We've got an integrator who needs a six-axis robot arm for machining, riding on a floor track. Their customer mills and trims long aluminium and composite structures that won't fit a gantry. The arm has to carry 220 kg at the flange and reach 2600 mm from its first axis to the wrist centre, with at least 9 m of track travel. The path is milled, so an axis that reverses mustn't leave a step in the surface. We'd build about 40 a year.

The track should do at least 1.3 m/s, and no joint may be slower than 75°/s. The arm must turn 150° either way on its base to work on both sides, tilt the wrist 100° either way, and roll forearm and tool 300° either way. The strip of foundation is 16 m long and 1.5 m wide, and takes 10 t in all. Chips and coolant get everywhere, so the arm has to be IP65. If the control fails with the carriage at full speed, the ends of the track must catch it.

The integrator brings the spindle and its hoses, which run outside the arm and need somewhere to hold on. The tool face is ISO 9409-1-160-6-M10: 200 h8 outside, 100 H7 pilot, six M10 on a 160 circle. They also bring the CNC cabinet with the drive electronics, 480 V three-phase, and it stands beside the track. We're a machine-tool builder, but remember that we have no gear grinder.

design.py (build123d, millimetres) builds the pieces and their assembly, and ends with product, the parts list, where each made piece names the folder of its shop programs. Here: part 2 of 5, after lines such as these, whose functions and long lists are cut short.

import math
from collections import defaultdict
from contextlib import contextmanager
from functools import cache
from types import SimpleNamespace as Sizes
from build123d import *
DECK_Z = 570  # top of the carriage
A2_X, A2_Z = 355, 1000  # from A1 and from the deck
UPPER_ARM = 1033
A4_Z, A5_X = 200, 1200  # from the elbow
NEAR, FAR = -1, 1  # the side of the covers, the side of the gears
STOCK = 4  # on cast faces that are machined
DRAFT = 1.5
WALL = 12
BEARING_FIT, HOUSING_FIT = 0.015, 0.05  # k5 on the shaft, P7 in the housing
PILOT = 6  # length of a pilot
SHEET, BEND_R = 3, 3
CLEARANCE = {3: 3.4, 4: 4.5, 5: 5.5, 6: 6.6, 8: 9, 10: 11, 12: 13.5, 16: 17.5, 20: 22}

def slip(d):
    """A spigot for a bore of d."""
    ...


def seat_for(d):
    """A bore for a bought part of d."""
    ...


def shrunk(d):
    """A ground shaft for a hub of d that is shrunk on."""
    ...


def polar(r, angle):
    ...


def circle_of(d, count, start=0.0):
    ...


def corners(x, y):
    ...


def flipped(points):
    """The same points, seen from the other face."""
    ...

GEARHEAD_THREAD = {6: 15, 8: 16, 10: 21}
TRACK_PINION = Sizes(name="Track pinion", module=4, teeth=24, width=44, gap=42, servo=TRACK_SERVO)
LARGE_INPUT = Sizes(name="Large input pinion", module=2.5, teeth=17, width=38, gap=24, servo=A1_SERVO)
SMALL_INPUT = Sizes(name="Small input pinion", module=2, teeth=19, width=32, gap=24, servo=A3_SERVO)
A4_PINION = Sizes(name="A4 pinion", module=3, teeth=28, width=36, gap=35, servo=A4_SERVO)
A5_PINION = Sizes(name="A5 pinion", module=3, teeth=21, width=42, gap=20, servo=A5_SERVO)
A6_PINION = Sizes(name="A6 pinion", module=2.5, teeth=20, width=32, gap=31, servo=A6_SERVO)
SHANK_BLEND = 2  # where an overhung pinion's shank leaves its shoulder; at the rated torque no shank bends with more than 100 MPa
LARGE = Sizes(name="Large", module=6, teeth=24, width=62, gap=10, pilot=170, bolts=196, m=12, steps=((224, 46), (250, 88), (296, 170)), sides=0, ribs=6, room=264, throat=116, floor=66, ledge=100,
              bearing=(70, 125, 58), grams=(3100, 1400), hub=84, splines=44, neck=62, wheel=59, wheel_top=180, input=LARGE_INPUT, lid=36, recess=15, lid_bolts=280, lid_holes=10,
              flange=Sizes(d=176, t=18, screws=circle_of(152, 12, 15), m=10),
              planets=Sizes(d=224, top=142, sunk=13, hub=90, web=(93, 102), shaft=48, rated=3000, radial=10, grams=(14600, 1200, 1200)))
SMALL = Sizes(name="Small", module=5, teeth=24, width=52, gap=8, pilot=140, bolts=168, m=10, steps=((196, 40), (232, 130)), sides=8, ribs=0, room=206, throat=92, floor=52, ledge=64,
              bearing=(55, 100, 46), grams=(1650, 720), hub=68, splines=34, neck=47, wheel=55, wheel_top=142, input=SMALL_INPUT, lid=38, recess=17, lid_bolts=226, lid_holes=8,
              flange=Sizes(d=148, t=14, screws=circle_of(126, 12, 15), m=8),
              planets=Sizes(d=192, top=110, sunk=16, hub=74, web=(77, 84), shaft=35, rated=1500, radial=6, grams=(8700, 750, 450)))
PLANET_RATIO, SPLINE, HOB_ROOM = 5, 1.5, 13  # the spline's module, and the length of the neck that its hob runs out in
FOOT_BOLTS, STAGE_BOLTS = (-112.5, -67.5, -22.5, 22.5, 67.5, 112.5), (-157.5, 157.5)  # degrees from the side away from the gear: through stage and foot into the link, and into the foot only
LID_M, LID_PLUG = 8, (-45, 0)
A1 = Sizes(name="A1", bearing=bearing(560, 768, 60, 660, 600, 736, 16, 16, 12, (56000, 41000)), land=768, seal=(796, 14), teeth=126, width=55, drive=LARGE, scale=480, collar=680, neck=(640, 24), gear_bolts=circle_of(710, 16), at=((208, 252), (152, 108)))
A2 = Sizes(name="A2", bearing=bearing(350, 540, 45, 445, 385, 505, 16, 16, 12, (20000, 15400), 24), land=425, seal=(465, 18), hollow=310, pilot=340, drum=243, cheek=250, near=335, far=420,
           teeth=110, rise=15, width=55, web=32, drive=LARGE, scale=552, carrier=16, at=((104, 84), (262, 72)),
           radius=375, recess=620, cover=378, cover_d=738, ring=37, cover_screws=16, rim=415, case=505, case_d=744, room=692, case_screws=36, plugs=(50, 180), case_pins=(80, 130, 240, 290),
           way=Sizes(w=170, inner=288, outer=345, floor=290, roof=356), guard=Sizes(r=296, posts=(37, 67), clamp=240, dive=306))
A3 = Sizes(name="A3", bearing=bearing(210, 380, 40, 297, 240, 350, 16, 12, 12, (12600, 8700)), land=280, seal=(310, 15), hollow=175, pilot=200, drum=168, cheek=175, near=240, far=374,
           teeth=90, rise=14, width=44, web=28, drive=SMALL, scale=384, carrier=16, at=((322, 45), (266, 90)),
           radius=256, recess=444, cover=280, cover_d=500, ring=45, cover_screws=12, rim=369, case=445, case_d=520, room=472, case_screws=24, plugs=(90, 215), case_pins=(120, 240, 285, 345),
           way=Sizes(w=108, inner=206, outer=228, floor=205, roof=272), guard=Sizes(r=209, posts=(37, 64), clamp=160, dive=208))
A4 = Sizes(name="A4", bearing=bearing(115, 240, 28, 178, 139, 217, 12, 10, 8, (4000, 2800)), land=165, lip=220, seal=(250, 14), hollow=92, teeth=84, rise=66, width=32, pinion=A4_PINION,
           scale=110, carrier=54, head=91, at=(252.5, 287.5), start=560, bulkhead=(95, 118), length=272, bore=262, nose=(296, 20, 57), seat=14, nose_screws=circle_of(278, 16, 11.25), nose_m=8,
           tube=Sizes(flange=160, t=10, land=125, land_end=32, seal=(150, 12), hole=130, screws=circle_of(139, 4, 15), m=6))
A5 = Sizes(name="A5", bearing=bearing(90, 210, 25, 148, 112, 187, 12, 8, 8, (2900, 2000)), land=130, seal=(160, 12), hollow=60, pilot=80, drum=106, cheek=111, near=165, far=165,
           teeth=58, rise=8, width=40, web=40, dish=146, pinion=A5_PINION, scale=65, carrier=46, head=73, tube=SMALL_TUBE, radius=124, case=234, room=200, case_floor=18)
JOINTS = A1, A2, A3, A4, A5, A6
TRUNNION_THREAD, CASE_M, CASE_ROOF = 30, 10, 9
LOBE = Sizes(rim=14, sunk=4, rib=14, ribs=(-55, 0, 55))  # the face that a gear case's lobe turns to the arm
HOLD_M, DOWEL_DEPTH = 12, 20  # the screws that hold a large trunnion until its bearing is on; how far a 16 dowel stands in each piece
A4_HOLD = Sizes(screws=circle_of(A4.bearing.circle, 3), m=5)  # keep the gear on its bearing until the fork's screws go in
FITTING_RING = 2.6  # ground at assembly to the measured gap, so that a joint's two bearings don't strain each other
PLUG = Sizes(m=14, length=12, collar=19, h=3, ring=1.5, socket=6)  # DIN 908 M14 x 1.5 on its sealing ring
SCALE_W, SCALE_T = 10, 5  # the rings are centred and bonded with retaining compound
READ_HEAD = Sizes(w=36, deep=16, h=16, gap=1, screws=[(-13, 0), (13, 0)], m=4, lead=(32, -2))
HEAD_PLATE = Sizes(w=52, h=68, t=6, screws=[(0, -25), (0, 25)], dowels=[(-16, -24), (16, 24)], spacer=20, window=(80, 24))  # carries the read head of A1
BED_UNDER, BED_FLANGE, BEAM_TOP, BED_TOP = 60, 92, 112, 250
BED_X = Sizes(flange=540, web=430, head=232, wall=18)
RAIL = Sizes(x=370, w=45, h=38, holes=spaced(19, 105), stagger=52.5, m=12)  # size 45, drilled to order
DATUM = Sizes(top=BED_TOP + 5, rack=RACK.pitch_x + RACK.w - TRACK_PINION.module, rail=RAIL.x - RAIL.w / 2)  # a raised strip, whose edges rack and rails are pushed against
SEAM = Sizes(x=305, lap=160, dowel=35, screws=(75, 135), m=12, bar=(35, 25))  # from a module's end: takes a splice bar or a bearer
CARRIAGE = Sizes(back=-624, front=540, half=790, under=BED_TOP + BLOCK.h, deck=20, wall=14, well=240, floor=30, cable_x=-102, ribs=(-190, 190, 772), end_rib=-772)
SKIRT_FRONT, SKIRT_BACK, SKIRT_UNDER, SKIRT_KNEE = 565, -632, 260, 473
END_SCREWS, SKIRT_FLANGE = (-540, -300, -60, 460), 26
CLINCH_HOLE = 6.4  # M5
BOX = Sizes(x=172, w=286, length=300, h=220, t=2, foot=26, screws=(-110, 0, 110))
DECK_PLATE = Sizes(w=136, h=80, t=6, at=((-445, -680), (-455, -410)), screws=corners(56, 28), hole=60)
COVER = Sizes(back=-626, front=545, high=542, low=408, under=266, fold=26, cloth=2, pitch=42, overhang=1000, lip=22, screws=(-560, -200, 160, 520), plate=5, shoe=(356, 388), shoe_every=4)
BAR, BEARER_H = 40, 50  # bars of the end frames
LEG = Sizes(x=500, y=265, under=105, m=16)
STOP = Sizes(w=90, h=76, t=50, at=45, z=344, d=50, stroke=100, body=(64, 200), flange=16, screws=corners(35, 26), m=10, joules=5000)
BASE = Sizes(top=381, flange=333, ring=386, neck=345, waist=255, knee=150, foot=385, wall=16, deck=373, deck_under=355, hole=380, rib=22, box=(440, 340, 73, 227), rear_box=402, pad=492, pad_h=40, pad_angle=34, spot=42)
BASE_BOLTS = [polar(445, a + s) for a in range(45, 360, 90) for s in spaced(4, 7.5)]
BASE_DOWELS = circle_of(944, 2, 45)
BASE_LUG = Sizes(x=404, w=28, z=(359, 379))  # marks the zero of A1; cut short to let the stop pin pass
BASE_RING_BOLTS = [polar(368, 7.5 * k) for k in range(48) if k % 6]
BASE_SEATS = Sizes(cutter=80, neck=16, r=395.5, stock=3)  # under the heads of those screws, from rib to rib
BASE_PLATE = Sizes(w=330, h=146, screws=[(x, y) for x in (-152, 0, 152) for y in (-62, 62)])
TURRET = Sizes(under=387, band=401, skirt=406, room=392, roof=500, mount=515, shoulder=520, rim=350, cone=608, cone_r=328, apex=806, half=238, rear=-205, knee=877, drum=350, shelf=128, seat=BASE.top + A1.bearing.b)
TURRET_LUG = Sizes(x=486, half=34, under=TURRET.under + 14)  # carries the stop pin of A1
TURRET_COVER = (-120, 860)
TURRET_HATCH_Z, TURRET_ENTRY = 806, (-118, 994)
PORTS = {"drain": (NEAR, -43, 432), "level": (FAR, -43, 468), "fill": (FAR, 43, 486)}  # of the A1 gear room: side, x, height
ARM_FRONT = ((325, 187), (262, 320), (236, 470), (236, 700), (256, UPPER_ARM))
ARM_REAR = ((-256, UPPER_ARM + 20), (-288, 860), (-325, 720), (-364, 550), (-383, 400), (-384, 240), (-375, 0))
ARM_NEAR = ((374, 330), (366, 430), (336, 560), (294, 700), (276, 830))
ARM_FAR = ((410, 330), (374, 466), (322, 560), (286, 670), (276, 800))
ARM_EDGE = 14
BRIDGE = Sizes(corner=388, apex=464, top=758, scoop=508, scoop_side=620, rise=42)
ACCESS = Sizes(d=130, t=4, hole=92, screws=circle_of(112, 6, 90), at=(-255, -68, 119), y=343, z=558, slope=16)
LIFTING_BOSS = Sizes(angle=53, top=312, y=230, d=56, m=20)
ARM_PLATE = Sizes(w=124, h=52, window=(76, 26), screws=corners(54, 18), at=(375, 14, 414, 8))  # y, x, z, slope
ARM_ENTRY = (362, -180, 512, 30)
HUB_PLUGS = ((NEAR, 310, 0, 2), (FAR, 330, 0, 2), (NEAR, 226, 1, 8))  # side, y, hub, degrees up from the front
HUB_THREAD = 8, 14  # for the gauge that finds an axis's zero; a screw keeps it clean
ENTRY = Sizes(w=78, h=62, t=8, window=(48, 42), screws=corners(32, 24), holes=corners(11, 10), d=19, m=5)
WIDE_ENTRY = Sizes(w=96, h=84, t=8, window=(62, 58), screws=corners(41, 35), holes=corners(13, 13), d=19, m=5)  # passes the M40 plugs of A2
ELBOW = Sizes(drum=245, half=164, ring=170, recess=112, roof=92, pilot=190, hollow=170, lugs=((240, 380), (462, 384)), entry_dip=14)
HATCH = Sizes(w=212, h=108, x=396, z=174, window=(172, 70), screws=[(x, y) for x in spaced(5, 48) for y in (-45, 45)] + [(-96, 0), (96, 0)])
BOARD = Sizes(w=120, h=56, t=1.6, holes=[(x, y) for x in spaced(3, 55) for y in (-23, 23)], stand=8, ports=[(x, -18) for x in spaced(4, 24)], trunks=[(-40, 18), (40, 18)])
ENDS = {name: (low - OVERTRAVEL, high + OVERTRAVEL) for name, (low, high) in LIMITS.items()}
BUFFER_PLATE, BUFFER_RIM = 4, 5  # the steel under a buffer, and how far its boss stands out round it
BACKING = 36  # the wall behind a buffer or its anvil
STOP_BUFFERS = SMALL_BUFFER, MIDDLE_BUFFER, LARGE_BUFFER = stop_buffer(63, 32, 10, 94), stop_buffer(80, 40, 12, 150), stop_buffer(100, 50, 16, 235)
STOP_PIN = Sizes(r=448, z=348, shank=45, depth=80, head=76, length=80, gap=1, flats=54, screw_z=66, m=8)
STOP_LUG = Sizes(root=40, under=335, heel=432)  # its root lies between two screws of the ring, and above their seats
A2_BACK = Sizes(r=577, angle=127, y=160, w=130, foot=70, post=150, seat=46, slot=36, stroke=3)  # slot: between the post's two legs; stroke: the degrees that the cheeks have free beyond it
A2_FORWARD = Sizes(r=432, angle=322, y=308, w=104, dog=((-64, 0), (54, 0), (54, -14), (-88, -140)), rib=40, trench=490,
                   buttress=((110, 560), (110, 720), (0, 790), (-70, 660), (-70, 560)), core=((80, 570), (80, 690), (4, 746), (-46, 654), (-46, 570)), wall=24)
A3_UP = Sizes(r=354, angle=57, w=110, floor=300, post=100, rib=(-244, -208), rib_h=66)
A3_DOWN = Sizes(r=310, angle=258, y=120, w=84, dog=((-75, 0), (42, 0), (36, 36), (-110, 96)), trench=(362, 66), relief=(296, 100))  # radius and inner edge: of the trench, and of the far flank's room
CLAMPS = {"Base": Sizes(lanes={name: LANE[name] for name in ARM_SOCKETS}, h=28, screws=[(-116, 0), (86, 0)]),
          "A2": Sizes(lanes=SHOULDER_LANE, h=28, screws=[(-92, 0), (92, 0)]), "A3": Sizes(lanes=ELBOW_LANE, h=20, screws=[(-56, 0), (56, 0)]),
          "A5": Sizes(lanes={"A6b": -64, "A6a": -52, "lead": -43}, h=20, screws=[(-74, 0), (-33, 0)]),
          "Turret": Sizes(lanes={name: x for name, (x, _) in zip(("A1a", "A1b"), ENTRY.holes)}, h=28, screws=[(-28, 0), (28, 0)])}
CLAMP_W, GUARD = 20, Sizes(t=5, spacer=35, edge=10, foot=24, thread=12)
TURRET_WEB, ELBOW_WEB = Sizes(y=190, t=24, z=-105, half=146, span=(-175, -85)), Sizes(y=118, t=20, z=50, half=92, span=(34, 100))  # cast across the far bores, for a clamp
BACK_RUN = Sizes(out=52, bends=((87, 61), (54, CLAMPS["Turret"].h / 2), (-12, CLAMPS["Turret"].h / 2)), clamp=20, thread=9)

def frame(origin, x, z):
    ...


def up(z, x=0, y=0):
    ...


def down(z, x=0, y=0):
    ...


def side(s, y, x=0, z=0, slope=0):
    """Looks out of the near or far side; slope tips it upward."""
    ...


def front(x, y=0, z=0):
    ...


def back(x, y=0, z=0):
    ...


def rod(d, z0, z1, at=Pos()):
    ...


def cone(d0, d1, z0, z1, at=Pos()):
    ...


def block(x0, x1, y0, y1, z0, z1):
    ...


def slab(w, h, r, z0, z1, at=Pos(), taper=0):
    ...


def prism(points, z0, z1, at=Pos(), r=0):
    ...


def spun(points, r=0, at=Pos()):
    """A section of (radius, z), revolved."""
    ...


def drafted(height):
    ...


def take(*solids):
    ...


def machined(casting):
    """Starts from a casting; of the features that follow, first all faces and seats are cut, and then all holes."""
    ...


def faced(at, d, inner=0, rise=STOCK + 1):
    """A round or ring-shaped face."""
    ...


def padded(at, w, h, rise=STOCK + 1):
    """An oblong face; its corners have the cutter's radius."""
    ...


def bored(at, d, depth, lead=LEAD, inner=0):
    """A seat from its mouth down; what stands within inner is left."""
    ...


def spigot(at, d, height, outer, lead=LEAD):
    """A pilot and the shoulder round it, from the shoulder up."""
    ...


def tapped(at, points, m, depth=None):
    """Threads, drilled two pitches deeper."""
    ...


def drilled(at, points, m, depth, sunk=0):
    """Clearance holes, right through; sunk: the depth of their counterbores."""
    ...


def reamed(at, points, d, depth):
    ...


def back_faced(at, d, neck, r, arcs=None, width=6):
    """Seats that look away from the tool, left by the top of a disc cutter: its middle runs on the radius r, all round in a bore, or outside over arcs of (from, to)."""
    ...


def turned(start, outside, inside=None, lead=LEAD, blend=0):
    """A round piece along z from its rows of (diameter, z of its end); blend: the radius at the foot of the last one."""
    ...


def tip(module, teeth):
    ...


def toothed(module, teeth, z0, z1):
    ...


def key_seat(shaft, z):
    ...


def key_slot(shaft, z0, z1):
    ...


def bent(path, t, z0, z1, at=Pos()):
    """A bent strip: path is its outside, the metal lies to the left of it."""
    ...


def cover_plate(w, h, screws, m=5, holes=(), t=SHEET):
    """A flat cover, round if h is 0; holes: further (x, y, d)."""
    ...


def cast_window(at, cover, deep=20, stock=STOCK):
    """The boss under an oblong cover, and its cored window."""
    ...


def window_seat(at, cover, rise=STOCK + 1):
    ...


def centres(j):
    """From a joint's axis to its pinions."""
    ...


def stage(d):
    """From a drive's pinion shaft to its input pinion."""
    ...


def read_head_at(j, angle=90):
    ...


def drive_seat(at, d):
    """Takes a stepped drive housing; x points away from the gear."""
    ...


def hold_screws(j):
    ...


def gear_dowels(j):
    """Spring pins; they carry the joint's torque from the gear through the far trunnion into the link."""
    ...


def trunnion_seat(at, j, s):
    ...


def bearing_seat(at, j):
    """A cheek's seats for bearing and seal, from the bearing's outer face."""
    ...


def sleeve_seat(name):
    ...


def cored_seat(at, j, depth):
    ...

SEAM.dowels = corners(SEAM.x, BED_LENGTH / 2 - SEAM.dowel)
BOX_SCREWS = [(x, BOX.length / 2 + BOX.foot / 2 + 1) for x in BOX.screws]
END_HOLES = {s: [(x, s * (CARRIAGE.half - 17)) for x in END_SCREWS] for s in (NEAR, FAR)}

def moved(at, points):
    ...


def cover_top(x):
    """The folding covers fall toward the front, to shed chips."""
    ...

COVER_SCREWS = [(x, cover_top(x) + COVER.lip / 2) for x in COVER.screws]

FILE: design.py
@cache
def make_carriage_end(s):
    y, flange = s * CARRIAGE.half, (CARRIAGE.back + SKIRT_FLANGE + 2, CARRIAGE.front - SKIRT_FLANGE - 2)
    with BuildPart() as sheet:
        add(bent([(y, SKIRT_UNDER - DECK_Z), (y, SHEET), (y - s * SKIRT_FLANGE, SHEET)][::s], SHEET, SKIRT_BACK, SKIRT_FRONT, Plane.YZ.location))
        take(*(block(x0, x1, y - 40, y + 40, -BEND_R - 1, 10) for x0, x1 in ((SKIRT_BACK - 1, flange[0]), (flange[1], SKIRT_FRONT + 1))))
        wide = BED_X.web + 15  # the window for bed and chain lies inside the folding cover
        take(prism([(-wide, -DECK_Z), (wide, -DECK_Z), *((x, cover_top(x) - COVER.fold - DECK_Z) for x in (wide, -wide))], -y - 10, 10 - y, Plane.XZ.location))
        take(*(rod(CLEARANCE[5], -1, SHEET + 1, Pos(*p)) for p in END_HOLES[s]))
        reamed(side(s, CARRIAGE.half), [(-s * x, z - DECK_Z) for x, z in COVER_SCREWS], CLINCH_HOLE, SHEET)
    return sheet.part


@cache
def make_drive_box():
    """A hood over a track motor, open below, with a foot on its inner side."""
    w, h, t, edge = BOX.w / 2, BOX.length / 2, BOX.t, BEND_R + BOX.t
    with BuildPart() as box:
        add(bent([(h, 0), (h, BOX.h), (-h, BOX.h), (-h, 0)], t, edge - w + 1, w - edge - 1, Plane.YZ.location) & block(-w, w, -h - 1, h + 1, edge + 1, BOX.h + 1))
        add(bent([(h - t, 20), (h - t, 0), (h + BOX.foot, 0)], t, edge - w + 1, w - edge - 1, Plane.YZ.location))
        add(block(edge - w + 1, w - edge - 1, -h, t - h, 0, 20))
        add(bent([(w, 0), (w, BOX.h), (-w, BOX.h), (-w, 0)], t, edge - h + 1, h - edge - 1, Plane.XZ.location))
        add([block(x, x + t, -h, h, 0, BOX.h - edge - 1) for x in (-w, w - t)])
        add([block(t + 0.5 - w, w - t - 0.5, y, y + t, edge + 1, BOX.h - edge - 1) for y in (-h, h - t)])
        take(*(rod(CLEARANCE[5], -1, t + 1, Pos(*p)) for p in BOX_SCREWS))
    return box.part


@cache
def make_deck_plate():
    return cover_plate(DECK_PLATE.w, DECK_PLATE.h, DECK_PLATE.screws, t=DECK_PLATE.t)


@cache
def make_bearer():
    """Carries a stop block, and the end frame beyond the bed; x = 0 at the bed's end."""
    with BuildPart() as bearer:
        add(block(-SEAM.lap, COVER.overhang, -BAR / 2, BAR / 2, 0, BEARER_H))
        drilled(up(BEARER_H), [(-x, 0) for x in SEAM.screws], SEAM.m, BEARER_H, SEAM.m + 1)
        reamed(down(0), [(-SEAM.dowel, 0)], 16, DOWEL_DEPTH + 2)
    return bearer.part


RAIL.top = BED_TOP + RAIL.h


@cache
def make_glide_bar():
    """Carries a cover's shoes on from the rail's end to the end plate, and is let in over the cross bar; x = 0 at the bed's end, z = 0 on top"""
    with BuildPart() as bar:
        add(block(1, COVER.overhang, -BAR / 2, BAR / 2, -BAR, 0))
        padded(down(DATUM.top - RAIL.top, LEG.y), BAR + 1, BAR + 24, BAR + DATUM.top - RAIL.top)
    return bar.part


@cache
def make_cross_bar():
    with BuildPart() as bar:
        Box(2 * LEG.x + BAR, BAR, BAR)
    return bar.part


LEG.length = DATUM.top - BAR - LEG.under


@cache
def make_leg():
    with BuildPart() as leg:
        add(block(-BAR / 2, BAR / 2, -BAR / 2, BAR / 2, 0, LEG.length))
        tapped(down(0), [(0, 0)], LEG.m, 40)
    return leg.part


@cache
def make_stop_block():
    """z along the shock absorber, from its flange."""
    with BuildPart() as stop:
        add(block(-STOP.w / 2, STOP.w / 2, DATUM.top + BEARER_H - STOP.z, STOP.w / 2, 0, STOP.t))
        take(rod(STOP.d + 12, 0, STOP.t))
        tapped(down(0), STOP.screws, STOP.m, 22)
    return stop.part


@cache
def make_end_plate():
    with BuildPart() as plate:
        with BuildSketch():
            Polygon((COVER.back, BED_TOP - 6), (COVER.front, BED_TOP - 6), (COVER.front, COVER.low + COVER.lip), (COVER.back, COVER.high + COVER.lip), align=None)
        extrude(amount=COVER.plate)
        tapped(up(COVER.plate), COVER_SCREWS, 5, COVER.plate)
    return plate.part


# ================================================================ drives
def pinion_shank(p):
    """Where the shank begins and ends, from the pinion's free face."""
    start = p.width + p.gap - p.servo.nose
    return start, start + p.servo.socket - 2


def pinion_neck(p):
    return min(p.servo.shank + 12, math.floor(p.module * (p.teeth - 2.5)))


def blended(p):
    """The light input pinions have no shoulder to speak of."""
    return pinion_neck(p) > p.servo.shank + 4 * SHANK_BLEND


@cache
def make_pinion(name):
    p = PINIONS[name]
    start, end = pinion_shank(p)
    with BuildPart() as pinion:
        turned(0, [(tip(p.module, p.teeth), p.width), (pinion_neck(p), start), (shrunk(p.servo.shank), end)], blend=SHANK_BLEND * blended(p))
        key_seat(p.servo.shank, (start + end) / 2)
        toothed(p.module, p.teeth, 0, p.width)
    return pinion.part


PINIONS = {p.name: p for p in (TRACK_PINION, LARGE_INPUT, SMALL_INPUT, A4_PINION, A5_PINION, A6_PINION)}
DRIVES = {d.name: d for d in (LARGE, SMALL)}
for d in DRIVES.values():
    d.top, d.wheel_width, d.flange.z = d.steps[-1][1], d.input.width - 4, d.floor - d.flange.t
    d.spline = d.bearing[2] - 1 + HOB_ROOM, d.planets.web[0] - 1
    d.key_z = d.wheel_top - d.wheel_width / 2
    d.foot_bolts, d.stage_bolts, d.dowels = ([polar(d.bolts / 2, a) for a in angles] for angles in (FOOT_BOLTS, STAGE_BOLTS, (-90, 90)))
    d.lid_screws = circle_of(d.lid_bolts, d.lid_holes, 180 / d.sides if d.sides else 0)
    d.recess_d = tip(d.input.module, d.wheel) + 10


def lid_outline(d, z0, z1):
    across = d.steps[-1][0]
    return prism(circle_of(across / math.cos(math.pi / d.sides), d.sides, 180 / d.sides), z0, z1, r=14) if d.sides else rod(across, z0, z1)


@cache
def cast_drive_housing(name):
    d = DRIVES[name]
    top = d.top + STOCK
    with BuildPart() as housing:
        add(cone(d.pilot + 2 * STOCK, d.pilot + 2 * STOCK + 1, -PILOT - STOCK, 0))
        for (across, z1), z0 in zip(d.steps[:-1], (-STOCK, *(z for _, z in d.steps))):
            add(cone(across - 2 * drafted(z1 - z0), across, z0, z1))
        rim = lid_outline(d, top - 1, top).faces().sort_by(Axis.Z)[-1]
        add(Solid.extrude_taper(-rim, (0, 0, d.steps[-2][1] - top), DRAFT))
        add([slab(22, 20, 5, 0, top - d.steps[-2][1] - 2, Rot(0, 0, 360 * k / d.ribs) * down(top, d.steps[-1][0] / 2 - 9.5), DRAFT) for k in range(d.ribs)])
        for bore, z0, z1 in (d.room - 2 * STOCK, d.ledge + STOCK, top), (d.planets.d - 2 * STOCK, d.floor + STOCK, d.ledge + STOCK), (d.flange.d + 1 - 2 * STOCK, d.flange.z + STOCK, d.floor + STOCK), (d.throat, -PILOT - STOCK, d.flange.z + STOCK):
            take(cone(bore - 2 * drafted(z1 - z0), bore, z0, z1))
    return housing.part


@cache
def make_drive_housing(name):
    d = DRIVES[name]
    with BuildPart() as housing, machined(cast_drive_housing(name)):
        faced(down(-PILOT), d.pilot + 30)
        spigot(down(0), slip(d.pilot), PILOT, d.steps[0][0] + 10)
        faced(up(d.top), d.steps[-1][0] + 40, d.room - 30)
        bored(up(d.top), d.room, d.top - d.ledge)
        bored(up(d.ledge), seat_for(d.planets.d), d.ledge - d.floor)
        bored(up(d.floor), d.flange.d + 1, d.flange.t, 0.5)
        bored(down(-PILOT), d.bearing[1] + 2, PILOT - 1, 0)  # the boring bar runs out in it
        bored(up(d.flange.z), d.bearing[1] - HOUSING_FIT, d.flange.z + 1.5)
        tapped(up(d.flange.z), d.flange.screws, d.flange.m)
        drilled(up(d.floor), d.foot_bolts, d.m, d.floor)
        tapped(up(d.floor), d.stage_bolts, d.m)
        tapped(up(d.top), d.lid_screws if d.sides else circle_of(d.lid_bolts, 3 * d.lid_holes), LID_M)  # the lid can be clocked
        reamed(down(0), d.dowels, 12, 16)
    return housing.part


@cache
def cast_drive_lid(name):
    d = DRIVES[name]
    with BuildPart() as lid:
        rim = lid_outline(d, -STOCK, 0).faces().sort_by(Axis.Z)[0]
        add(Solid.extrude_taper(-rim, (0, 0, d.lid + 2 * STOCK), 4))
        add(cone(d.room + 2 * STOCK - 1, d.room + 2 * STOCK, -PILOT - STOCK, -STOCK))
        take(cone(d.recess_d + 4, d.recess_d, -PILOT - STOCK, d.recess))
    return lid.part


@cache
def make_drive_lid(name):
    """x points to the gearhead."""
    d = DRIVES[name]
    g, seat = d.input.servo, stage(d)
    with BuildPart() as lid, machined(cast_drive_lid(name)):
        faced(up(d.lid), d.steps[-1][0] + 30)
        faced(down(-PILOT), d.room + 30)
        spigot(down(0), slip(d.room), PILOT, d.steps[-1][0] + 40)
        bored(down(-PILOT, seat), g.pilot + 1, PILOT + d.recess + 2, 0)
        bored(up(d.lid, seat), seat_for(g.pilot), d.lid - d.recess + 1)
        tapped(up(d.lid, seat), corners(g.bolts, g.bolts), g.m, GEARHEAD_THREAD[g.m])
        drilled(up(d.lid), d.lid_screws, LID_M, d.lid, LID_M + 1)
        tapped(up(d.lid), [LID_PLUG], PLUG.m, d.lid - d.recess)
    return lid.part


@cache
def make_pinion_shaft(name):
    d = DRIVES[name]
    start, end = d.spline
    with BuildPart() as shaft:
        turned(-d.gap - d.width, [(tip(d.module, d.teeth), -d.gap), (d.hub, 0), (d.bearing[0] + BEARING_FIT, start - HOB_ROOM), (d.neck, start), (tip(SPLINE, d.splines), end)])
        tapped(up(end), [(0, 0)], d.m)
        toothed(d.module, d.teeth, -d.gap - d.width, -d.gap)
        toothed(SPLINE, d.splines, start, end)
    return shaft.part


@cache
def make_wheel(name):
    """Shrunk and keyed on the planetary stage's input."""
    d = DRIVES[name]
    under = d.wheel_top - d.wheel_width
    with BuildPart() as wheel:
        turned(under, [(tip(d.input.module, d.wheel), d.wheel_top)], [(d.planets.shaft, d.wheel_top)])
        key_slot(d.planets.shaft, under, d.wheel_top)
        toothed(d.input.module, d.wheel, under, d.wheel_top)
    return wheel.part


# ================================================================ pieces that the joints have in common
JOINT = {j.name: j for j in JOINTS}


def module_of(j):
    return (j.drive if hasattr(j, "drive") else j.pinion).module


def bearing_pilot(j):
    return j.bearing.b // 2 - 3


def fitted(j, s):
    """The fitting ring on that side; A5 has one on each, since its trunnions are alike."""
    return FITTING_RING * (s == NEAR or j is A5)


def trunnion_length(j, s):
    return (j.near if s == NEAR else j.far) - j.bearing.b - j.drum - fitted(j, s)


@cache
def make_trunnion(name, s):
    """Between the inner link and a bearing's inner ring; z = 0 on the link."""
    j = JOINT[name]
    length = trunnion_length(j, s)
    end = length + fitted(j, s) + bearing_pilot(j)
    with BuildPart() as trunnion:
        turned(-PILOT, [(slip(j.pilot), 0), (j.land, length), (slip(j.bearing.d), end)], [(j.hollow, end)])
        drilled(up(length), j.bearing.inner, j.bearing.m_in, length)
        if j is not A5:
            drilled(up(length), hold_screws(j), HOLD_M, length, HOLD_M + 1)
        if s == FAR:
            for at in down(0), up(length):
                reamed(at, gear_dowels(j), 16, DOWEL_DEPTH + 2)
    return trunnion.part


@cache
def make_fitting_ring(name):
    j = JOINT[name]
    return cover_plate(j.land - 2, 0, j.bearing.inner, j.bearing.m_in, [(0, 0, j.bearing.d + 1)], FITTING_RING)


@cache
def make_gear(name):
    """An output gear; z = 0 on its bearing's inner ring."""
    j = JOINT[name]
    m, top = module_of(j), j.rise + j.width
    web = getattr(j, "web", top)
    with BuildPart() as gear:
        inside = [(j.hollow, web), (getattr(j, "dish", m * (j.teeth - 11)), top)] if web < top else [(j.hollow, top)]
        turned(-bearing_pilot(j), [(slip(j.bearing.d), 0), (j.land, j.rise), (tip(m, j.teeth), top)], inside)
        if j is A4:  # the fork is screwed to it from the front
            tapped(down(0), j.bearing.inner, j.bearing.m_in)
            tapped(down(0), A4_HOLD.screws, A4_HOLD.m)
        else:
            drilled(up(web), j.bearing.inner, j.bearing.m_in, web, (j.bearing.m_in + 1) * hasattr(j, "tube"))
        if hasattr(j, "tube"):
            tapped(up(web), j.tube.screws, j.tube.m, 2 * j.tube.m + 2)
        else:
            reamed(down(0), gear_dowels(j), 16, DOWEL_DEPTH + 2)
        toothed(m, j.teeth, j.rise, top)
    return gear.part


@cache
def make_a1_gear():
    with BuildPart() as gear:
        turned(0, [(tip(LARGE.module, A1.teeth), A1.width)], [(A1.collar, A1.width)])
        drilled(up(A1.width), A1.gear_bolts, 10, A1.width, 12)
        toothed(LARGE.module, A1.teeth, 0, A1.width)
    return gear.part

@cache
def make_scale_carrier(name):
    """Carries the scale ring of an output encoder: on the near bearing at A2 and A3, on the gear in the wrist."""
    j = JOINT[name]
    h, tube = j.carrier, getattr(j, "tube", None)
    seat = [(j.scale + 6, h - SCALE_W), (slip(j.scale), h)]
    with BuildPart() as carrier:
        if tube:
            turned(-5, [(slip(j.hollow), 0), (tube.flange, tube.t), (tube.land, tube.land_end), *seat], [(j.hollow - 10, h)])
            drilled(up(tube.t), tube.screws, tube.m, tube.t, tube.m)
        else:
            turned(-5, [(slip(j.bearing.d), 0), (j.land, 2), *seat], [(j.hollow, h)], 0.5)
            drilled(up(h), j.bearing.inner, j.bearing.m_in, h)
    return carrier.part


def guard_posts(j):
    """x across the arm's side, y toward its other joint."""
    return [polar(j.guard.r, a) for post in j.guard.posts for a in (post, 180 - post)]


def guard_place(j):
    """On the near cheek's face, from the joint's axis."""
    return side(NEAR, j.near) * Rot(0, 0, 180 * (j is A3))


@cache
def make_cable_guard(name):
    """A bridge over the scale and the turning screw heads, which carries the harness in its clamp"""
    j = JOINT[name]
    angles = [GUARD.foot, *j.guard.posts]
    with BuildPart() as guard:
        add(prism([polar(j.guard.r + GUARD.edge, a) for a in angles + [180 - a for a in angles[::-1]]], 0, GUARD.t, r=6))
        take(*(rod(CLEARANCE[5], 0, GUARD.t, Pos(*p)) for p in guard_posts(j)))
        tapped(up(GUARD.t, 0, j.guard.clamp), CLAMPS[name].screws, 5, GUARD.t)
    return guard.part


def cover_screws(j):
    return circle_of(j.cover_d - 18, j.cover_screws, 180 / j.cover_screws)


LID_T = 10


@cache
def cast_joint_ring(name):
    j = JOINT[name]
    r, lean = j.cover_d / 2, drafted(j.ring + 2 * STOCK)
    with BuildPart() as ring:
        add(spun([(r - 21, -STOCK), (r, -STOCK), (r - lean, j.ring + STOCK), (r - 21 + lean, j.ring + STOCK)]))
    return ring.part


@cache
def make_joint_ring(name):
    j = JOINT[name]
    with BuildPart() as ring:
        add(cast_joint_ring(name))
        faced(down(0), j.cover_d + 10, j.cover_d - 52)
        faced(up(j.ring), j.cover_d + 10, j.cover_d - 52)
        drilled(up(j.ring), cover_screws(j), 6, j.ring)
    return ring.part


@cache
def make_joint_cover(name):
    j = JOINT[name]
    with BuildPart() as cover:
        turned(0, [(j.cover_d - 2, LID_T)], lead=0)
        spigot(up(0), j.cover_d - 2, LID_T, j.cover_d + 42, 5)
        drilled(up(LID_T), cover_screws(j), 6, LID_T, 6.5)
    return cover.part


def drive_places(j):
    """On the gear case's or turret's face: x points away from the gear."""
    return [Rot(0, 0, angle) * Pos(centres(j), 0) for angle, _ in j.at]


def case_screws(j):
    clear = lambda p: all((Vector(*p) - at.position).length > j.drive.steps[0][0] / 2 + 10 for at in drive_places(j))
    return [p for p in circle_of((j.case_d + j.room) / 2 - 1, j.case_screws, 180 / j.case_screws) if clear(p)]


def case_pins(j):
    """Spring pins, which hand the drives' reaction to the arm."""
    return [polar((j.case_d + j.room) / 4, a) for a in j.case_pins]


def case_plugs(j):
    """One to fill and one to drain."""
    return [polar(j.room / 2 - 22, a) for a in j.plugs]


def lobe_pockets(j, d):
    """Sunk between a lobe's rim and its ribs, outside the case's joint face; x points away from the gear."""
    ribs = [slab(d, LOBE.rib + 1, 2, 0, STOCK + LOBE.sunk + 2, Rot(0, 0, a) * down(LOBE.sunk + 1, d / 2 - LOBE.rib), 3) for a in LOBE.ribs]
    pan = cone(j.case_d + LOBE.rim, j.case_d + LOBE.rim + 1, -STOCK - 1, LOBE.sunk + 1, Pos(-centres(j), 0))
    return cone(d - 2 * LOBE.rim, d - 2 * LOBE.rim - 1, -STOCK, LOBE.sunk).cut(pan, *ribs).solids()


@cache
def cast_gear_case(name):
    """A pan over the gear, with a lobe for each drive; z = 0 on the arm."""
    j = JOINT[name]
    high, lobe = j.case - j.rim, j.drive.steps[0][0] + 8
    with BuildPart() as case:
        add(cone(j.case_d + 2, j.case_d + 2 - 2 * drafted(high), -STOCK, high + STOCK))
        add([cone(lobe + 2 * drafted(high), lobe, -STOCK, high + STOCK, at) for at in drive_places(j)])
        take(*(at * pocket for at in drive_places(j) for pocket in lobe_pockets(j, lobe)))
        take(cone(j.room - 6, j.room - 6 - 2 * drafted(high), -STOCK, high - CASE_ROOF))
        take(*(cone(j.drive.pilot - 12, j.drive.pilot - 8, high - j.drive.gap - j.drive.width, high + STOCK, at) for at in drive_places(j)))
    return case.part


@cache
def make_gear_case(name):
    j = JOINT[name]
    high, lobe = j.case - j.rim, j.drive.steps[0][0] + 24
    with BuildPart() as case, machined(cast_gear_case(name)):
        faced(down(0), j.case_d + 12, j.room - 20)
        for at in drive_places(j):
            faced(at * down(0), lobe)
        bored(down(0), j.room, high - CASE_ROOF - 1)
        reamed(down(0), flipped(case_pins(j)), 12, DOWEL_DEPTH + 2)
        faced(up(high), j.case_d + 12)
        for at in drive_places(j):
            faced(at * up(high), lobe)
            drive_seat(at * up(high), j.drive)
        drilled(up(high), case_screws(j), CASE_M, high, CASE_M + 1)
        tapped(up(high), case_plugs(j), PLUG.m, CASE_ROOF)
    return case.part


# ================================================================ base and turret
def sector(r0, r1, angle, width, z0, z1):
    with BuildSketch(up(z0)) as pad:
        Circle(r1)
        Circle(r0, mode=Mode.SUBTRACT)
        Polygon((0, 0), polar(2 * r1, angle - width / 2), polar(2 * r1, angle + width / 2), align=None, mode=Mode.INTERSECT)
        fillet(pad.vertices(), 14)
    return Solid.extrude(pad.sketch.face(), (0, 0, z1 - z0))


A1_HEAD = read_head_at(A1, 180)
BASE_BOX_Z = (BASE.box[2] + BASE.box[3]) / 2
BASE_PLATES = front(BASE.box[0], z=BASE_BOX_Z), back(-BASE.rear_box, z=BASE_BOX_Z)
STOP_PIN_SEAT = up(TURRET_LUG.under, STOP_PIN.r)
STOP_PIN_SCREW = STOP_PIN_SEAT * side(FAR, TURRET_LUG.half, z=STOP_PIN.screw_z)
A1_BUFFERS = [Rot(0, 0, end) * side(s, STOP_PIN.flats / 2, STOP_PIN.r, STOP_PIN.z) * down(SMALL_BUFFER.h) for s, end in zip((NEAR, FAR), ENDS["A1"])]


def stop_lug():
    """Carries both buffers of A1"""
    g, r = STOP_LUG, SMALL_BUFFER.d / 2 + 1
    far = [(10 - BASE.ring, g.root), *(tuple((A1_BUFFERS[1] * Pos(x, 0)).position)[:2] for x in (r, -r))]
    low, high, tip = STOP_PIN.z - r, STOP_PIN.z + r, far[-1][0] - 1
    flank = [(0, g.under), (-g.heel, g.under), (-g.heel, low), (tip, low), (tip, high), (0, high)]
    return prism(far + flipped(far)[::-1], low, high) & prism(flank, -BASE.ring, BASE.ring, Plane.XZ.location)


@cache
def cast_base():
    b = BASE
    _, wide, z0, z1 = b.box
    with BuildPart() as base:
        add(spun([(0, -STOCK), (b.foot + 12, -STOCK), (b.foot + 12, 16), (b.foot, 20), (b.foot, b.knee), (b.neck, b.waist), (b.neck, b.flange - BASE_SEATS.stock), (b.ring, b.flange - BASE_SEATS.stock), (b.ring, b.top + STOCK), (0, b.top + STOCK)]))
        for a in range(0, 360, 45):
            add(slab(b.ring - b.neck + 13, b.rib, b.rib / 2 - 0.5, b.knee + 4, b.flange + 2, Rot(0, 0, a) * Pos((b.ring + b.neck - 19) / 2, 0)))
        add(slab(2 * (BASE_LUG.x - b.ring), BASE_LUG.w, 4, *BASE_LUG.z, Pos(b.ring, 0)))
        add(stop_lug())
        for a in range(45, 360, 90):
            add(sector(b.foot - 30, b.pad, a, b.pad_angle, -STOCK, b.pad_h + STOCK))
            for s in (-1, 1):
                gusset = [(b.foot - 5, b.pad_h - 10), (b.foot + 42, b.pad_h - 10), (b.foot + 42, 100), (b.foot + 10, b.knee - 10), (b.foot - 5, b.knee - 10)]
                add(prism(gusset, -9, 9, Rot(0, 0, a + s * (b.pad_angle / 2 + 0.5)) * Plane.XZ.location))
        add([slab(wide, z1 - z0, 8, -160, STOCK, at) for at in BASE_PLATES])
        inner = b.foot - b.wall
        take(spun([(0, -10), (inner - 14, -10), (inner - 14, 20), (inner, 34), (inner, b.knee - 3), (b.neck - b.wall, b.waist - 3), (b.neck - b.wall, b.deck - 34), (b.neck - 34, b.deck_under),
                   (b.hole / 2, b.deck_under), (b.hole / 2, b.deck + STOCK), (A1.collar / 2 - STOCK, b.deck + STOCK), (A1.collar / 2 - STOCK, b.top + 10), (0, b.top + 10)]))
        take(*(slab(wide - 60, z1 - z0 - 56, 14, -170, STOCK + 1, at) for at in BASE_PLATES))
        add(slab(HEAD_PLATE.w + 4, HEAD_PLATE.h + 4, 6, b.deck_under - STOCK, b.deck_under + 1, A1_HEAD))
        take(slab(*HEAD_PLATE.window, 8, b.deck_under - STOCK - 1, b.deck + STOCK + 1, A1_HEAD))
    return base.part


@cache
def make_base():
    b = BASE
    with BuildPart() as base, machined(cast_base()):
        faced(down(0), 2 * b.pad + 10, 2 * b.foot - 70)
        drilled(down(0), BASE_BOLTS, 20, b.pad_h + STOCK)
        padded(A1_HEAD * down(b.deck_under), HEAD_PLATE.w + 12, HEAD_PLATE.h + 12)
        reamed(A1_HEAD * down(b.deck_under), flipped(HEAD_PLATE.dowels), 8, 14)
        reamed(down(0), flipped(BASE_DOWELS), 16, DOWEL_DEPTH + 2)
        faced(up(b.top), 2 * b.ring + 10, A1.collar - 20)
        bored(up(b.top), A1.collar, b.top - b.deck)
        drilled(up(b.top), BASE_RING_BOLTS, 12, b.top - b.flange)
        back_faced(up(b.flange), BASE_SEATS.cutter, BASE_SEATS.neck, BASE_SEATS.r, [(a + 7.5, a + 37.5) for a in range(0, 360, 45)])
        for p in BASE_BOLTS:
            faced(up(b.pad_h, *p), b.spot)
        tapped(up(b.deck), moved(A1_HEAD, HEAD_PLATE.screws), 5, b.deck - b.deck_under + 2)
        for at in BASE_PLATES:
            padded(at, b.box[1] + 10, b.box[3] - b.box[2] + 10)
            tapped(at, BASE_PLATE.screws, 5)
        for at in A1_BUFFERS:
            tapped(at, [(0, 0)], SMALL_BUFFER.m)
    return base.part


@cache
def make_stop_pin():
    """Stands on the floor of its bore; one cross screw holds it and keeps its flats toward the buffers"""
    p = STOP_PIN
    with BuildPart() as pin:
        turned(-p.gap - p.length, [(p.head, -p.gap), (slip(p.shank), p.depth)], blend=SHANK_BLEND)
        for s in NEAR, FAR:
            padded(side(s, p.flats / 2, z=-p.gap - p.length / 2), p.head + 4, p.length + 4, (p.head - p.flats) / 2)
        tapped(side(FAR, slip(p.shank) / 2, z=p.screw_z), [(0, 0)], p.m)
    return pin.part


@cache
def make_head_plate():
    """Hangs on a milled and dowelled seat under the base's deck, so that the read head is changed through the rear plate."""
    p = HEAD_PLATE
    with BuildPart() as plate:
        add(cover_plate(p.w, p.h, p.screws, t=p.t))
        tapped(up(p.t), READ_HEAD.screws, READ_HEAD.m, p.t)
        reamed(up(p.t), p.dowels, 8, p.t + 1)
    return plate.part


@cache
def make_base_plate():
    return cover_plate(BASE_PLATE.w, BASE_PLATE.h, BASE_PLATE.screws)


SHOULDER = Pos(A2_X, 0, A2_Z)
TURRET_COVERS = [side(s, TURRET.half + 2, *TURRET_COVER) for s in (NEAR, FAR)]
TURRET_HATCH = back(TURRET.rear - 62, z=TURRET_HATCH_Z)
TURRET_GLANDS = frame((TURRET_ENTRY[0], 0, TURRET_ENTRY[1]), (0, -1, 0), (-6, 0, 5))
PORT_SEATS = {name: side(s, TURRET.skirt + 1, x, z) for name, (s, x, z) in PORTS.items()}
TURRET_CLAMP = SHOULDER * side(NEAR, -TURRET_WEB.y, z=TURRET_WEB.z)
NECK_UNDER = BASE.deck + 5
# The stops of A2: where they lie on the arm, and where they meet the turret
A2_BACK_ANVIL = Rot(0, -A2_BACK.angle, 0) * down(0, A2_BACK.r, A2_BACK.y)
A2_FORWARD_BUFFER = Rot(0, -A2_FORWARD.angle, 0) * down(0, A2_FORWARD.r, A2_FORWARD.y)
LEANING_BACK, REACHING_FORWARD = (SHOULDER * Rot(0, end, 0) for end in ENDS["A2"])
A2_BACK_BUFFER = LEANING_BACK * A2_BACK_ANVIL * up(-LARGE_BUFFER.h)


def clamp_web(web):
    return block(-web.half, web.half, web.y, web.y + web.t, *web.span)


def turret_side(inset):
    """The outline of the body that carries the drum, in x and z."""
    t = TURRET
    x, z = polar(t.drum - inset - 1, 136)
    return [(t.rear + inset, t.roof + 20), (250 - inset, t.roof + 20), (A2_X - inset, A2_Z - 200), (A2_X + x, A2_Z + z), (t.rear + inset, t.knee - 0.4 * inset)]


def turret_back(along=0):
    """On that body's sloping back, so far from its knee; y points up the slope."""
    (x1, z1), (x0, z0) = turret_side(0)[-2:]
    return frame((x0, 0, z0), (0, -1, 0), (z0 - z1, 0, x1 - x0)) * Pos(0, along)


def cheek_rooms(y, wall=0):
    """What the arm's cheeks sweep outside y, as far back as their buffers give, and the trench of the forward stop."""
    r, anvil = A2.radius + 12 + wall, REACHING_FORWARD * A2_FORWARD_BUFFER * up(LARGE_BUFFER.h + (BACKING if wall else 0))
    hubs = [rod(2 * r, y, 500, SHOULDER * side(s, 0)) for s in (NEAR, FAR)]
    flanks = [LEANING_BACK * Rot(0, -A2_BACK.stroke, 0) * block(-r, 0, *sorted((s * y, s * 500)), 0, BRIDGE.corner) for s in (NEAR, FAR)]
    return *hubs, *flanks, rod(2 * (A2_FORWARD.trench + wall), y, 500, SHOULDER * side(FAR, 0)) & anvil * block(-500, 500, -500, 500, -700, 0)


def turret_hollow():
    """The room under the cone and the shelf; a wall stays round each drive and beside the arm's cheeks."""
    t, bore, wall = TURRET, A1.bearing.d / 2 - 4, WALL + 4
    with BuildPart() as hollow:
        add(spun([(0, 0), (A1.scale / 2 - wall, 0), (A1.scale / 2 - wall, t.seat), (bore, t.seat + 24), (bore, t.roof), (bore + 20, t.shoulder), (t.skirt - wall - 6, t.shoulder), (t.skirt - wall - 6, t.shoulder + 6),
                  (t.rim - 9, t.cone - wall), (t.cone_r - 12, t.cone - wall), (t.half - 2, t.apex - 40), (0, t.apex - 40)]))
        add(sector(bore - 20, t.skirt - wall - 1, 180, t.shelf - 6, t.shoulder, t.cone - wall - 2) & block(wall - t.rim, 0, -t.skirt, t.skirt, t.shoulder, t.cone))
        add(prism(A2_FORWARD.core, A2_FORWARD.wall - A2_FORWARD.y - A2_FORWARD.w / 2, 0, Plane.XZ.location))
        take(*cheek_rooms(t.half - WALL - 2, wall))
        take(*(rod(LARGE.steps[-1][0] + 14 + 2 * wall, t.roof + 4, t.apex, at) for at in drive_places(A1)))
    return hollow.part


@cache
def cast_turret():
    t, b, lug = TURRET, A1.bearing, TURRET_LUG
    across, lobes = Plane.XZ.location, drive_places(A1)
    pocket = t.mount - LARGE.gap - LARGE.width - 4
    with BuildPart() as turret:
        add(spun([(0, t.under), (t.skirt + 1.5, t.under), (t.skirt + 1.5, t.band), (t.skirt, t.band), (t.skirt, t.shoulder), (t.rim, t.cone), (t.cone_r, t.cone), (t.half - 1, t.apex), (0, t.apex)]))
        add(sector(t.cone_r - 30, t.skirt - 1, 180, t.shelf, t.shoulder - 10, t.cone - 2))
        add(prism(A2_FORWARD.buttress, -A2_FORWARD.y - A2_FORWARD.w / 2, WALL - t.half, across))
        take(*cheek_rooms(t.half + 4))
        take(*(spun([(0, t.mount + STOCK), *((d / 2 + 7, z) for (d, z1), z0 in zip(LARGE.steps, (STOCK + 4, 42, 84)) for z in (t.mount + z0 - 4, t.mount + z1 - 4 + 300 * (z1 == LARGE.top))), (0, t.mount + LARGE.top + 296)], at=at) for at in lobes))
        add(prism(turret_side(0), -t.half, t.half, across))
        add([rod(2 * t.drum, -A2.drum - STOCK, A2.drum + STOCK, SHOULDER * across), slab(90, 160, 20, t.drum - 10, t.drum + 6, SHOULDER)])
        gusset = [(200, t.shoulder + 2), (t.skirt - 30, t.shoulder + 2), (A2_X + polar(t.drum - 4, -44)[0], A2_Z + polar(t.drum - 4, -44)[1]), (200, A2_Z - 200)]
        add([prism(gusset, y, y + 28, across) for y in (-t.half + 10, t.half - 38)])
        add([rod(ACCESS.d + 4, -20, STOCK, at) for at in TURRET_COVERS])
        add(slab(HATCH.w + 4, HATCH.h + 4, 8, -70, STOCK, TURRET_HATCH))
        add(prism([(t.skirt - 20, lug.under), (lug.x, lug.under), (lug.x, t.under + 96), (452, t.under + 122), (t.skirt - 20, t.under + 122)], -lug.half, lug.half, across, 6))
        add(prism([(480, t.under + 36), (518, t.under + 36), (530, t.under + 84), (496, t.under + 116), (470, t.under + 90)], -22, 22, across, 5))
        add([rod(44, -12, STOCK, at) for at in PORT_SEATS.values()])
        add(A2_BACK_BUFFER * (cone(A2_BACK.foot, LARGE_BUFFER.d + 2 * BUFFER_RIM, -A2_BACK.post, 0) - block(-100, 100, -A2_BACK.slot / 2, A2_BACK.slot / 2, -A2_BACK.post, -A2_BACK.seat)))
        for at in lobes:
            add(spun([(0, t.under + 10), (38, t.under + 10), (44, pocket - 22), (80, pocket - 14), (95, pocket), (97, t.mount - 40), (113, t.mount - 36), (113, t.mount + STOCK), (0, t.mount + STOCK)], at=at))
            add(prism([(-70, -118), (-30, -90), (-30, 90), (-70, 118)], t.under + 2, t.mount, at))
            add([rod(24, pocket + 3, t.mount - 30, at * Pos(*p)) for p in LARGE.foot_bolts[1:-1]])
        take(spun([(A1.neck[0] / 2 + STOCK, t.seat - STOCK), (b.d / 2 + STOCK, t.seat - STOCK), (b.d / 2 + STOCK, t.seat - 16), (A1.scale / 2 + 12, t.seat - 16), (A1.scale / 2 + 2, t.under + 10), (A1.scale / 2 + 2, t.under - 20), (t.room, t.under - 20), (t.room, t.roof), (A1.neck[0] / 2 + STOCK + 2, t.roof)]))
        add(rod(A1.scale + 2 * STOCK, NECK_UNDER - STOCK, t.seat))
        take(*(rod(LARGE.pilot - 2 * STOCK, pocket + STOCK, t.mount + 10, at) for at in lobes))
        take(turret_hollow())
        bosses = [rod(450, -46, 0, SHOULDER * side(s, A2.drum)) for s in (NEAR, FAR)]
        take((prism(turret_side(WALL + 2), WALL + 2 - t.half, t.half - WALL - 2, across) & block(-400, 600, -300, 300, t.cone + 20, 1500)) - bosses)
        take(spun([(0, -260), (A2.pilot / 2 - STOCK, -260), *((r, s * y) for s in (-1, 1) for r, y in ((A2.pilot / 2 - STOCK, A2.drum - 46), (225, A2.drum - 46), (245, A2.drum - 18), (t.drum - 16, A2.drum - 18))[::-s]), (A2.pilot / 2 - STOCK, 260), (0, 260)], at=SHOULDER * across))
        take(*(rod(ACCESS.hole, -30, 10, at) for at in TURRET_COVERS), slab(*HATCH.window, 10, -100, 10, TURRET_HATCH))
        cast_window(TURRET_GLANDS, ENTRY, 22, 0)
        add(SHOULDER * clamp_web(TURRET_WEB))
    return turret.part


@cache
def make_turret():
    t, b = TURRET, A1.bearing
    with BuildPart() as turret, machined(cast_turret()):
        faced(down(NECK_UNDER), A1.scale + 30, A1.scale - 50)
        spigot(down(NECK_UNDER + SCALE_W), slip(A1.scale), SCALE_W, A1.scale + 50, 0.5)
        faced(down(t.seat - 12), b.d + 20, A1.scale + 30)
        spigot(down(t.seat), slip(b.d), 12, b.d + 92)
        spigot(down(t.seat + A1.neck[1]), sleeve_seat("A1"), A1.neck[1], A1.neck[0] + 44)
        tapped(down(t.seat), b.inner, b.m_in)
        bored(down(t.under), A1.seal[0], A1.seal[1] + 2, inner=A1.land - 24)
        bored(STOP_PIN_SEAT * down(0), STOP_PIN.shank, STOP_PIN.depth)
        drilled(STOP_PIN_SCREW, [(0, 0)], STOP_PIN.m, TURRET_LUG.half - STOP_PIN.shank / 2)
        tapped(A2_BACK_BUFFER, [(0, 0)], LARGE_BUFFER.m)
        for at in drive_places(A1):
            faced(at * up(t.mount), LARGE.steps[0][0] + 8)
            drive_seat(at * up(t.mount), LARGE)
        for s, cover in zip((NEAR, FAR), TURRET_COVERS):
            faced(SHOULDER * side(s, A2.drum), 2 * t.drum + 6, A2.pilot - 20)
            trunnion_seat(SHOULDER * side(s, A2.drum), A2, s)
            faced(cover, ACCESS.d + 10)
            tapped(cover, ACCESS.screws, 5)
        window_seat(TURRET_HATCH, HATCH)
        tapped(TURRET_GLANDS, ENTRY.screws, 5)
        tapped(TURRET_CLAMP, CLAMPS["A2"].screws, 5)
        tapped(turret_back(BACK_RUN.clamp), CLAMPS["Turret"].screws, 5, BACK_RUN.thread)
        for at in PORT_SEATS.values():
            faced(at, 50)
            tapped(at, [(0, 0)], 20, 22)
    return turret.part


@cache
def make_access_cover():
    return cover_plate(ACCESS.d, 0, ACCESS.screws, t=ACCESS.t)


@cache
def make_hatch():
    return cover_plate(HATCH.w, HATCH.h, HATCH.screws)


@cache
def make_board_hatch():
    with BuildPart() as hatch:
        add(cover_plate(HATCH.w, HATCH.h, HATCH.screws))
        reamed(up(SHEET), BOARD.holes, 4.2, SHEET)  # for self-clinching standoffs
    return hatch.part


@cache
def make_hub_board():
    with BuildPart() as board:
        with BuildSketch():
            Rectangle(BOARD.w, BOARD.h)
            with Locations(BOARD.holes):
                Circle(1.6, mode=Mode.SUBTRACT)
        extrude(amount=BOARD.t)
    return board.part


# ================================================================ upper arm
ELBOW_AXIS = up(UPPER_ARM)
ACCESS_COVERS = [side(NEAR, ACCESS.y, x, ACCESS.z, ACCESS.slope) for x in ACCESS.at]
ARM_PLATE_SEAT, ARM_GLANDS = side(NEAR, *ARM_PLATE.at), side(FAR, *ARM_ENTRY)
HUB_BOSSES = [up(hub * UPPER_ARM) * Rot(0, -angle, 0) * front((A3 if hub else A2).radius + 4, s * y) for s, y, hub, angle in HUB_PLUGS]
LIFTING_BOSSES = [ELBOW_AXIS * Rot(0, LIFTING_BOSS.angle, 0) * up(LIFTING_BOSS.top, 0, s * LIFTING_BOSS.y) for s in (NEAR, FAR)]
# The stops of A3: the anvils on the elbow housing, and their buffers on the arm
A3_UP_ANVIL = Rot(0, -A3_UP.angle, 0) * up(0, A3_UP.r)
A3_UP_BUFFER = ELBOW_AXIS * Rot(0, ENDS["A3"][0], 0) * A3_UP_ANVIL * down(MIDDLE_BUFFER.h)
A3_DOWN_BUFFER = ELBOW_AXIS * Rot(0, -A3_DOWN.angle, 0) * up(0, A3_DOWN.r, -A3_DOWN.y)
A3_DOWN_ANVIL = (ELBOW_AXIS * Rot(0, ENDS["A3"][1], 0)).inverse() * A3_DOWN_BUFFER * up(MIDDLE_BUFFER.h)


def arm_body(inset):
    """The arm's side outline, cut to its front outline."""
    r2, r3 = A2.radius - inset, A3.radius - inset
    with BuildSketch(Plane.XZ) as flank:
        with BuildLine():
            Spline(polar(r2, 22), *((x - inset, z) for x, z in ARM_FRONT[1:-1]), (r3, UPPER_ARM), tangents=(polar(1, 112), (0, 1)))
            ThreePointArc((r3, UPPER_ARM), (0, UPPER_ARM + r3), Vector(polar(r3, 172)) + (0, UPPER_ARM))
            Spline(Vector(polar(r3, 172)) + (0, UPPER_ARM), *((x + inset, z) for x, z in ARM_REAR[1:-1]), (-r2, 0), tangents=(polar(1, 262), (0, -1)))
            ThreePointArc((-r2, 0), (0, -r2), polar(r2, 22))
        make_face()
    with BuildSketch(Plane.YZ) as face_on:
        with BuildLine():
            near, far = ([(s * (y - inset), z) for y, z in rows] for s, rows in ((NEAR, ARM_NEAR), (FAR, ARM_FAR)))
            for rows in near, far:
                Spline(*rows, tangents=((0, 1), (0, 1)))
            Polyline(near[-1], (near[-1][0], 1400), (far[-1][0], 1400), far[-1])
            Polyline(near[0], (near[0][0], -400), (far[0][0], -400), far[0])
        make_face()
    return Solid.extrude(flank.sketch.face().moved(Pos(0, 500, 0)), (0, -1000, 0)) & Solid.extrude(face_on.sketch.face().moved(Pos(-500, 0, 0)), (1000, 0, 0))


def arm_gaps(grow):
    """The room of the drum below the bridge, and of the elbow housing above it."""
    low, high, g = A2.cheek + grow, A3.cheek + grow, BRIDGE
    lower = prism([(-low, -500), (low, -500), (low, g.corner + grow), (0, g.apex + 1.1 * grow), (-low, g.corner + grow)], -500, 500, Plane.YZ.location, 30 + grow)
    upper = prism([(-high, g.top - grow), (high, g.top - grow), (high, 1500), (-high, 1500)], -500, 500, Plane.YZ.location, 8 + grow)
    with BuildSketch(Plane.YZ.offset(ARM_FRONT[2][0])) as mouth:
        with BuildLine():
            rim = high - 1
            ThreePointArc((-rim, g.scoop_side - grow), (0, g.scoop - 1.4 * grow), (rim, g.scoop_side - grow))
            Polyline((rim, g.scoop_side - grow), (rim, 900), (-rim, 900), (-rim, g.scoop_side - grow))
        make_face()
    slope = Vector(-1, 0, math.tan(math.radians(g.rise)))
    return lower, upper, Solid.extrude(mouth.sketch.face().moved(Pos(slope * -60)), slope * 400)


def stop_gaps(grow):
    """The flat of A2's rear stop, the trench of A3's lower stop, and the far flank's room beside it"""
    behind, half = BACKING if grow else 0, A2_BACK.w / 2 + grow
    trench, relief = (rod(2 * (r + grow), y - grow, A3.cheek + grow, ELBOW_AXIS * side(s, 0)) for s, (r, y) in ((NEAR, A3_DOWN.trench), (FAR, A3_DOWN.relief)))
    return A2_BACK_ANVIL * block(-100, 100, -half, half, -100, behind), trench & A3_DOWN_BUFFER * block(-200, 200, -200, 200, -behind, 300), relief


@cache
def cast_upper_arm():
    shoulder, elbow = Pos(), ELBOW_AXIS
    with BuildPart() as skin:
        add(arm_body(0))
        fillet([e for e in skin.edges() if e.bounding_box().size.Y < 200], ARM_EDGE)
        add([rod(j.cover_d, -30, STOCK, at * side(NEAR, j.cover)) for j, at in ((A2, shoulder), (A3, elbow))])
        add(rod(A2.case_d, -30, STOCK, side(FAR, A2.far)))
        add([rod(2 * A3.radius - 6, -110, 0, elbow * side(FAR, A3.rim - 10)), rod(A3.case_d, -32, STOCK, elbow * side(FAR, A3.far))])
        add([cone(LIFTING_BOSS.d + 26, LIFTING_BOSS.d, -75, STOCK, at) for at in LIFTING_BOSSES])
        add([rod(ACCESS.d + 4, -24, 0, at) for at in ACCESS_COVERS])
        take(*arm_gaps(0), *stop_gaps(0))
        w, rib = A2_FORWARD.w, A2_FORWARD.rib
        dog = prism(A2_FORWARD.dog, -w, w, Plane.XZ.location) & slab(3 * w, w, w / 2 - 1, -2 * w, 0, Pos(-w, 0))
        add(A2_FORWARD_BUFFER * (dog - [block(-2 * w, w, y, y + w, -2 * w, -BACKING) for y in (rib / 2, -rib / 2 - w)]))
        add([rod(MIDDLE_BUFFER.d + 2 * BUFFER_RIM, -length, 0, at) for at, length in ((A3_UP_BUFFER, A3_UP.post), (A3_DOWN_BUFFER, BACKING))])
        take(*(slab(92, 46, 10, -34, 20, elbow * Rot(0, a, 0) * up(A3.radius, 0, 318)) for a in range(15, 360, 30)))  # pockets between the ribs of the far hub
    with BuildPart() as core:
        add(arm_body(WALL))
        take(*arm_gaps(WALL), *stop_gaps(WALL))
        for j, at in (A2, shoulder), (A3, elbow):
            take(rod(j.bearing.od + 30, -200, 0, at * side(NEAR, j.near - WALL)), rod(j.recess + 2 * WALL, -WALL - 14, 100, at * side(NEAR, j.near)))
            take(rod(j.cover_d + 10, -26, 20, at * side(NEAR, j.cover)), rod(j.case_d + 10, -26, 20, at * side(FAR, j.rim)))
            take(rod(j.bearing.od + 30, -j.bearing.b - 34, 10, at * side(FAR, j.far)), rod(j.land + 12 + 2 * WALL, -250, 0, at * side(FAR, j.far)))
        take(rod(2 * A3.radius + 10, -30, 10, elbow * side(FAR, ARM_FAR[-1][0])))
        take(*(rod(LIFTING_BOSS.d, -75, 0, at) for at in LIFTING_BOSSES))
        take(A2_FORWARD_BUFFER * block(-200, 0, -100, 100, A2_FORWARD.dog[-1][1] - WALL, BACKING) - rod(2 * (A2.radius - BACKING), 0, 500, side(FAR, 0)))
        take(block(*A3_UP.rib, -500, 500, BRIDGE.top - A3_UP.rib_h, BRIDGE.top))
    with BuildPart() as arm:
        add(skin.part)
        take(max(core.solids(), key=lambda s: s.volume))
        for j, at in (A2, shoulder), (A3, elbow):
            take(rod(j.recess, STOCK, 100, at * side(NEAR, j.near)))
            cored_seat(at * side(NEAR, j.near), j, j.near - j.cheek)
            cored_seat(at * side(FAR, j.far), j, j.far - j.cheek)
            w, face = j.way, at * guard_place(j) * up(-j.near)
            take(face * prism([(w.inner, w.floor), (w.outer + 32, w.floor), (w.outer + 32, w.roof - 8), (w.outer + 4, w.roof), (w.inner, w.roof)], -w.w / 2, w.w / 2, Plane.YZ.location))
            take(face * sector(j.recess / 2 - 30, w.outer, 90, 2 * math.degrees(math.asin(w.w / j.recess)), w.roof - 2, j.cover + 10))
        take(*(rod(ACCESS.hole, -34, 10, at) for at in ACCESS_COVERS))
        cast_window(ARM_GLANDS, WIDE_ENTRY, 20, 0)
        cast_window(ARM_PLATE_SEAT, ARM_PLATE, 18, 0)
        add([spun([(0, -24), (15, -24), (15, -9), (27, -9), (23, 0), (0, 0)], at=at) for at in HUB_BOSSES])
    return arm.part

@cache
def make_upper_arm():
    with BuildPart() as arm, machined(cast_upper_arm()):
        for j, at in (A2, Pos()), (A3, ELBOW_AXIS):
            near, far = at * side(NEAR, j.near), at * side(FAR, j.far)
            faced(at * side(NEAR, j.cover), j.cover_d + 14, j.recess - 10, 12)
            tapped(at * side(NEAR, j.cover), cover_screws(j), 6)
            faced(near, j.recess - 2, j.bearing.od - 20)
            bearing_seat(near, j)
            tapped(near, moved(read_head_at(j, 0), READ_HEAD.screws), READ_HEAD.m)
            tapped(at * guard_place(j), guard_posts(j), 5, GUARD.thread)
            faced(far, j.case_d + 10, j.bearing.od - 20)
            spigot(at * side(FAR, j.rim), slip(j.room), j.far - j.rim, j.case_d + 10)
            tapped(at * side(FAR, j.rim), case_screws(j), CASE_M)
            reamed(at * side(FAR, j.rim), case_pins(j), 12, DOWEL_DEPTH + 1)
            bearing_seat(far, j)
        for at in ACCESS_COVERS:
            tapped(at, ACCESS.screws, 5)
        tapped(ARM_GLANDS, WIDE_ENTRY.screws, 5)
        tapped(ARM_PLATE_SEAT, ARM_PLATE.screws, 5)
        for at in LIFTING_BOSSES:
            tapped(at * up(STOCK), [(0, 0)], LIFTING_BOSS.m)
        for at in HUB_BOSSES:
            tapped(at, [(0, 0)], *HUB_THREAD)
        for at, b in (A2_FORWARD_BUFFER, LARGE_BUFFER), (A3_UP_BUFFER, MIDDLE_BUFFER), (A3_DOWN_BUFFER, MIDDLE_BUFFER):
            tapped(at, [(0, 0)], b.m)
    return arm.part


@cache
def make_arm_plate():
    return cover_plate(ARM_PLATE.w, ARM_PLATE.h, ARM_PLATE.screws)


# ================================================================ elbow housing and A4; x along the forearm
A4_FACE = front(A4.start, z=A4_Z)
ELBOW_HATCHES = [side(s, A3.drum, HATCH.x, HATCH.z) for s in (NEAR, FAR)]
ELBOW_GLANDS = Rot(0, ELBOW.entry_dip, 0) * front(ELBOW.drum + 8)
ELBOW_CLAMP = side(NEAR, -ELBOW_WEB.y, z=ELBOW_WEB.z)


def stop_notch(grow):
    """In the elbow's back; its front end is the anvil of A3's upper stop"""
    half = A3_UP.w / 2 + grow
    return A3_UP_ANVIL * block(-200, 200, -half, half, -BACKING if grow else 0, 200) - rod(2 * (A3_UP.floor - grow), -200, 200, Plane.XZ.location)
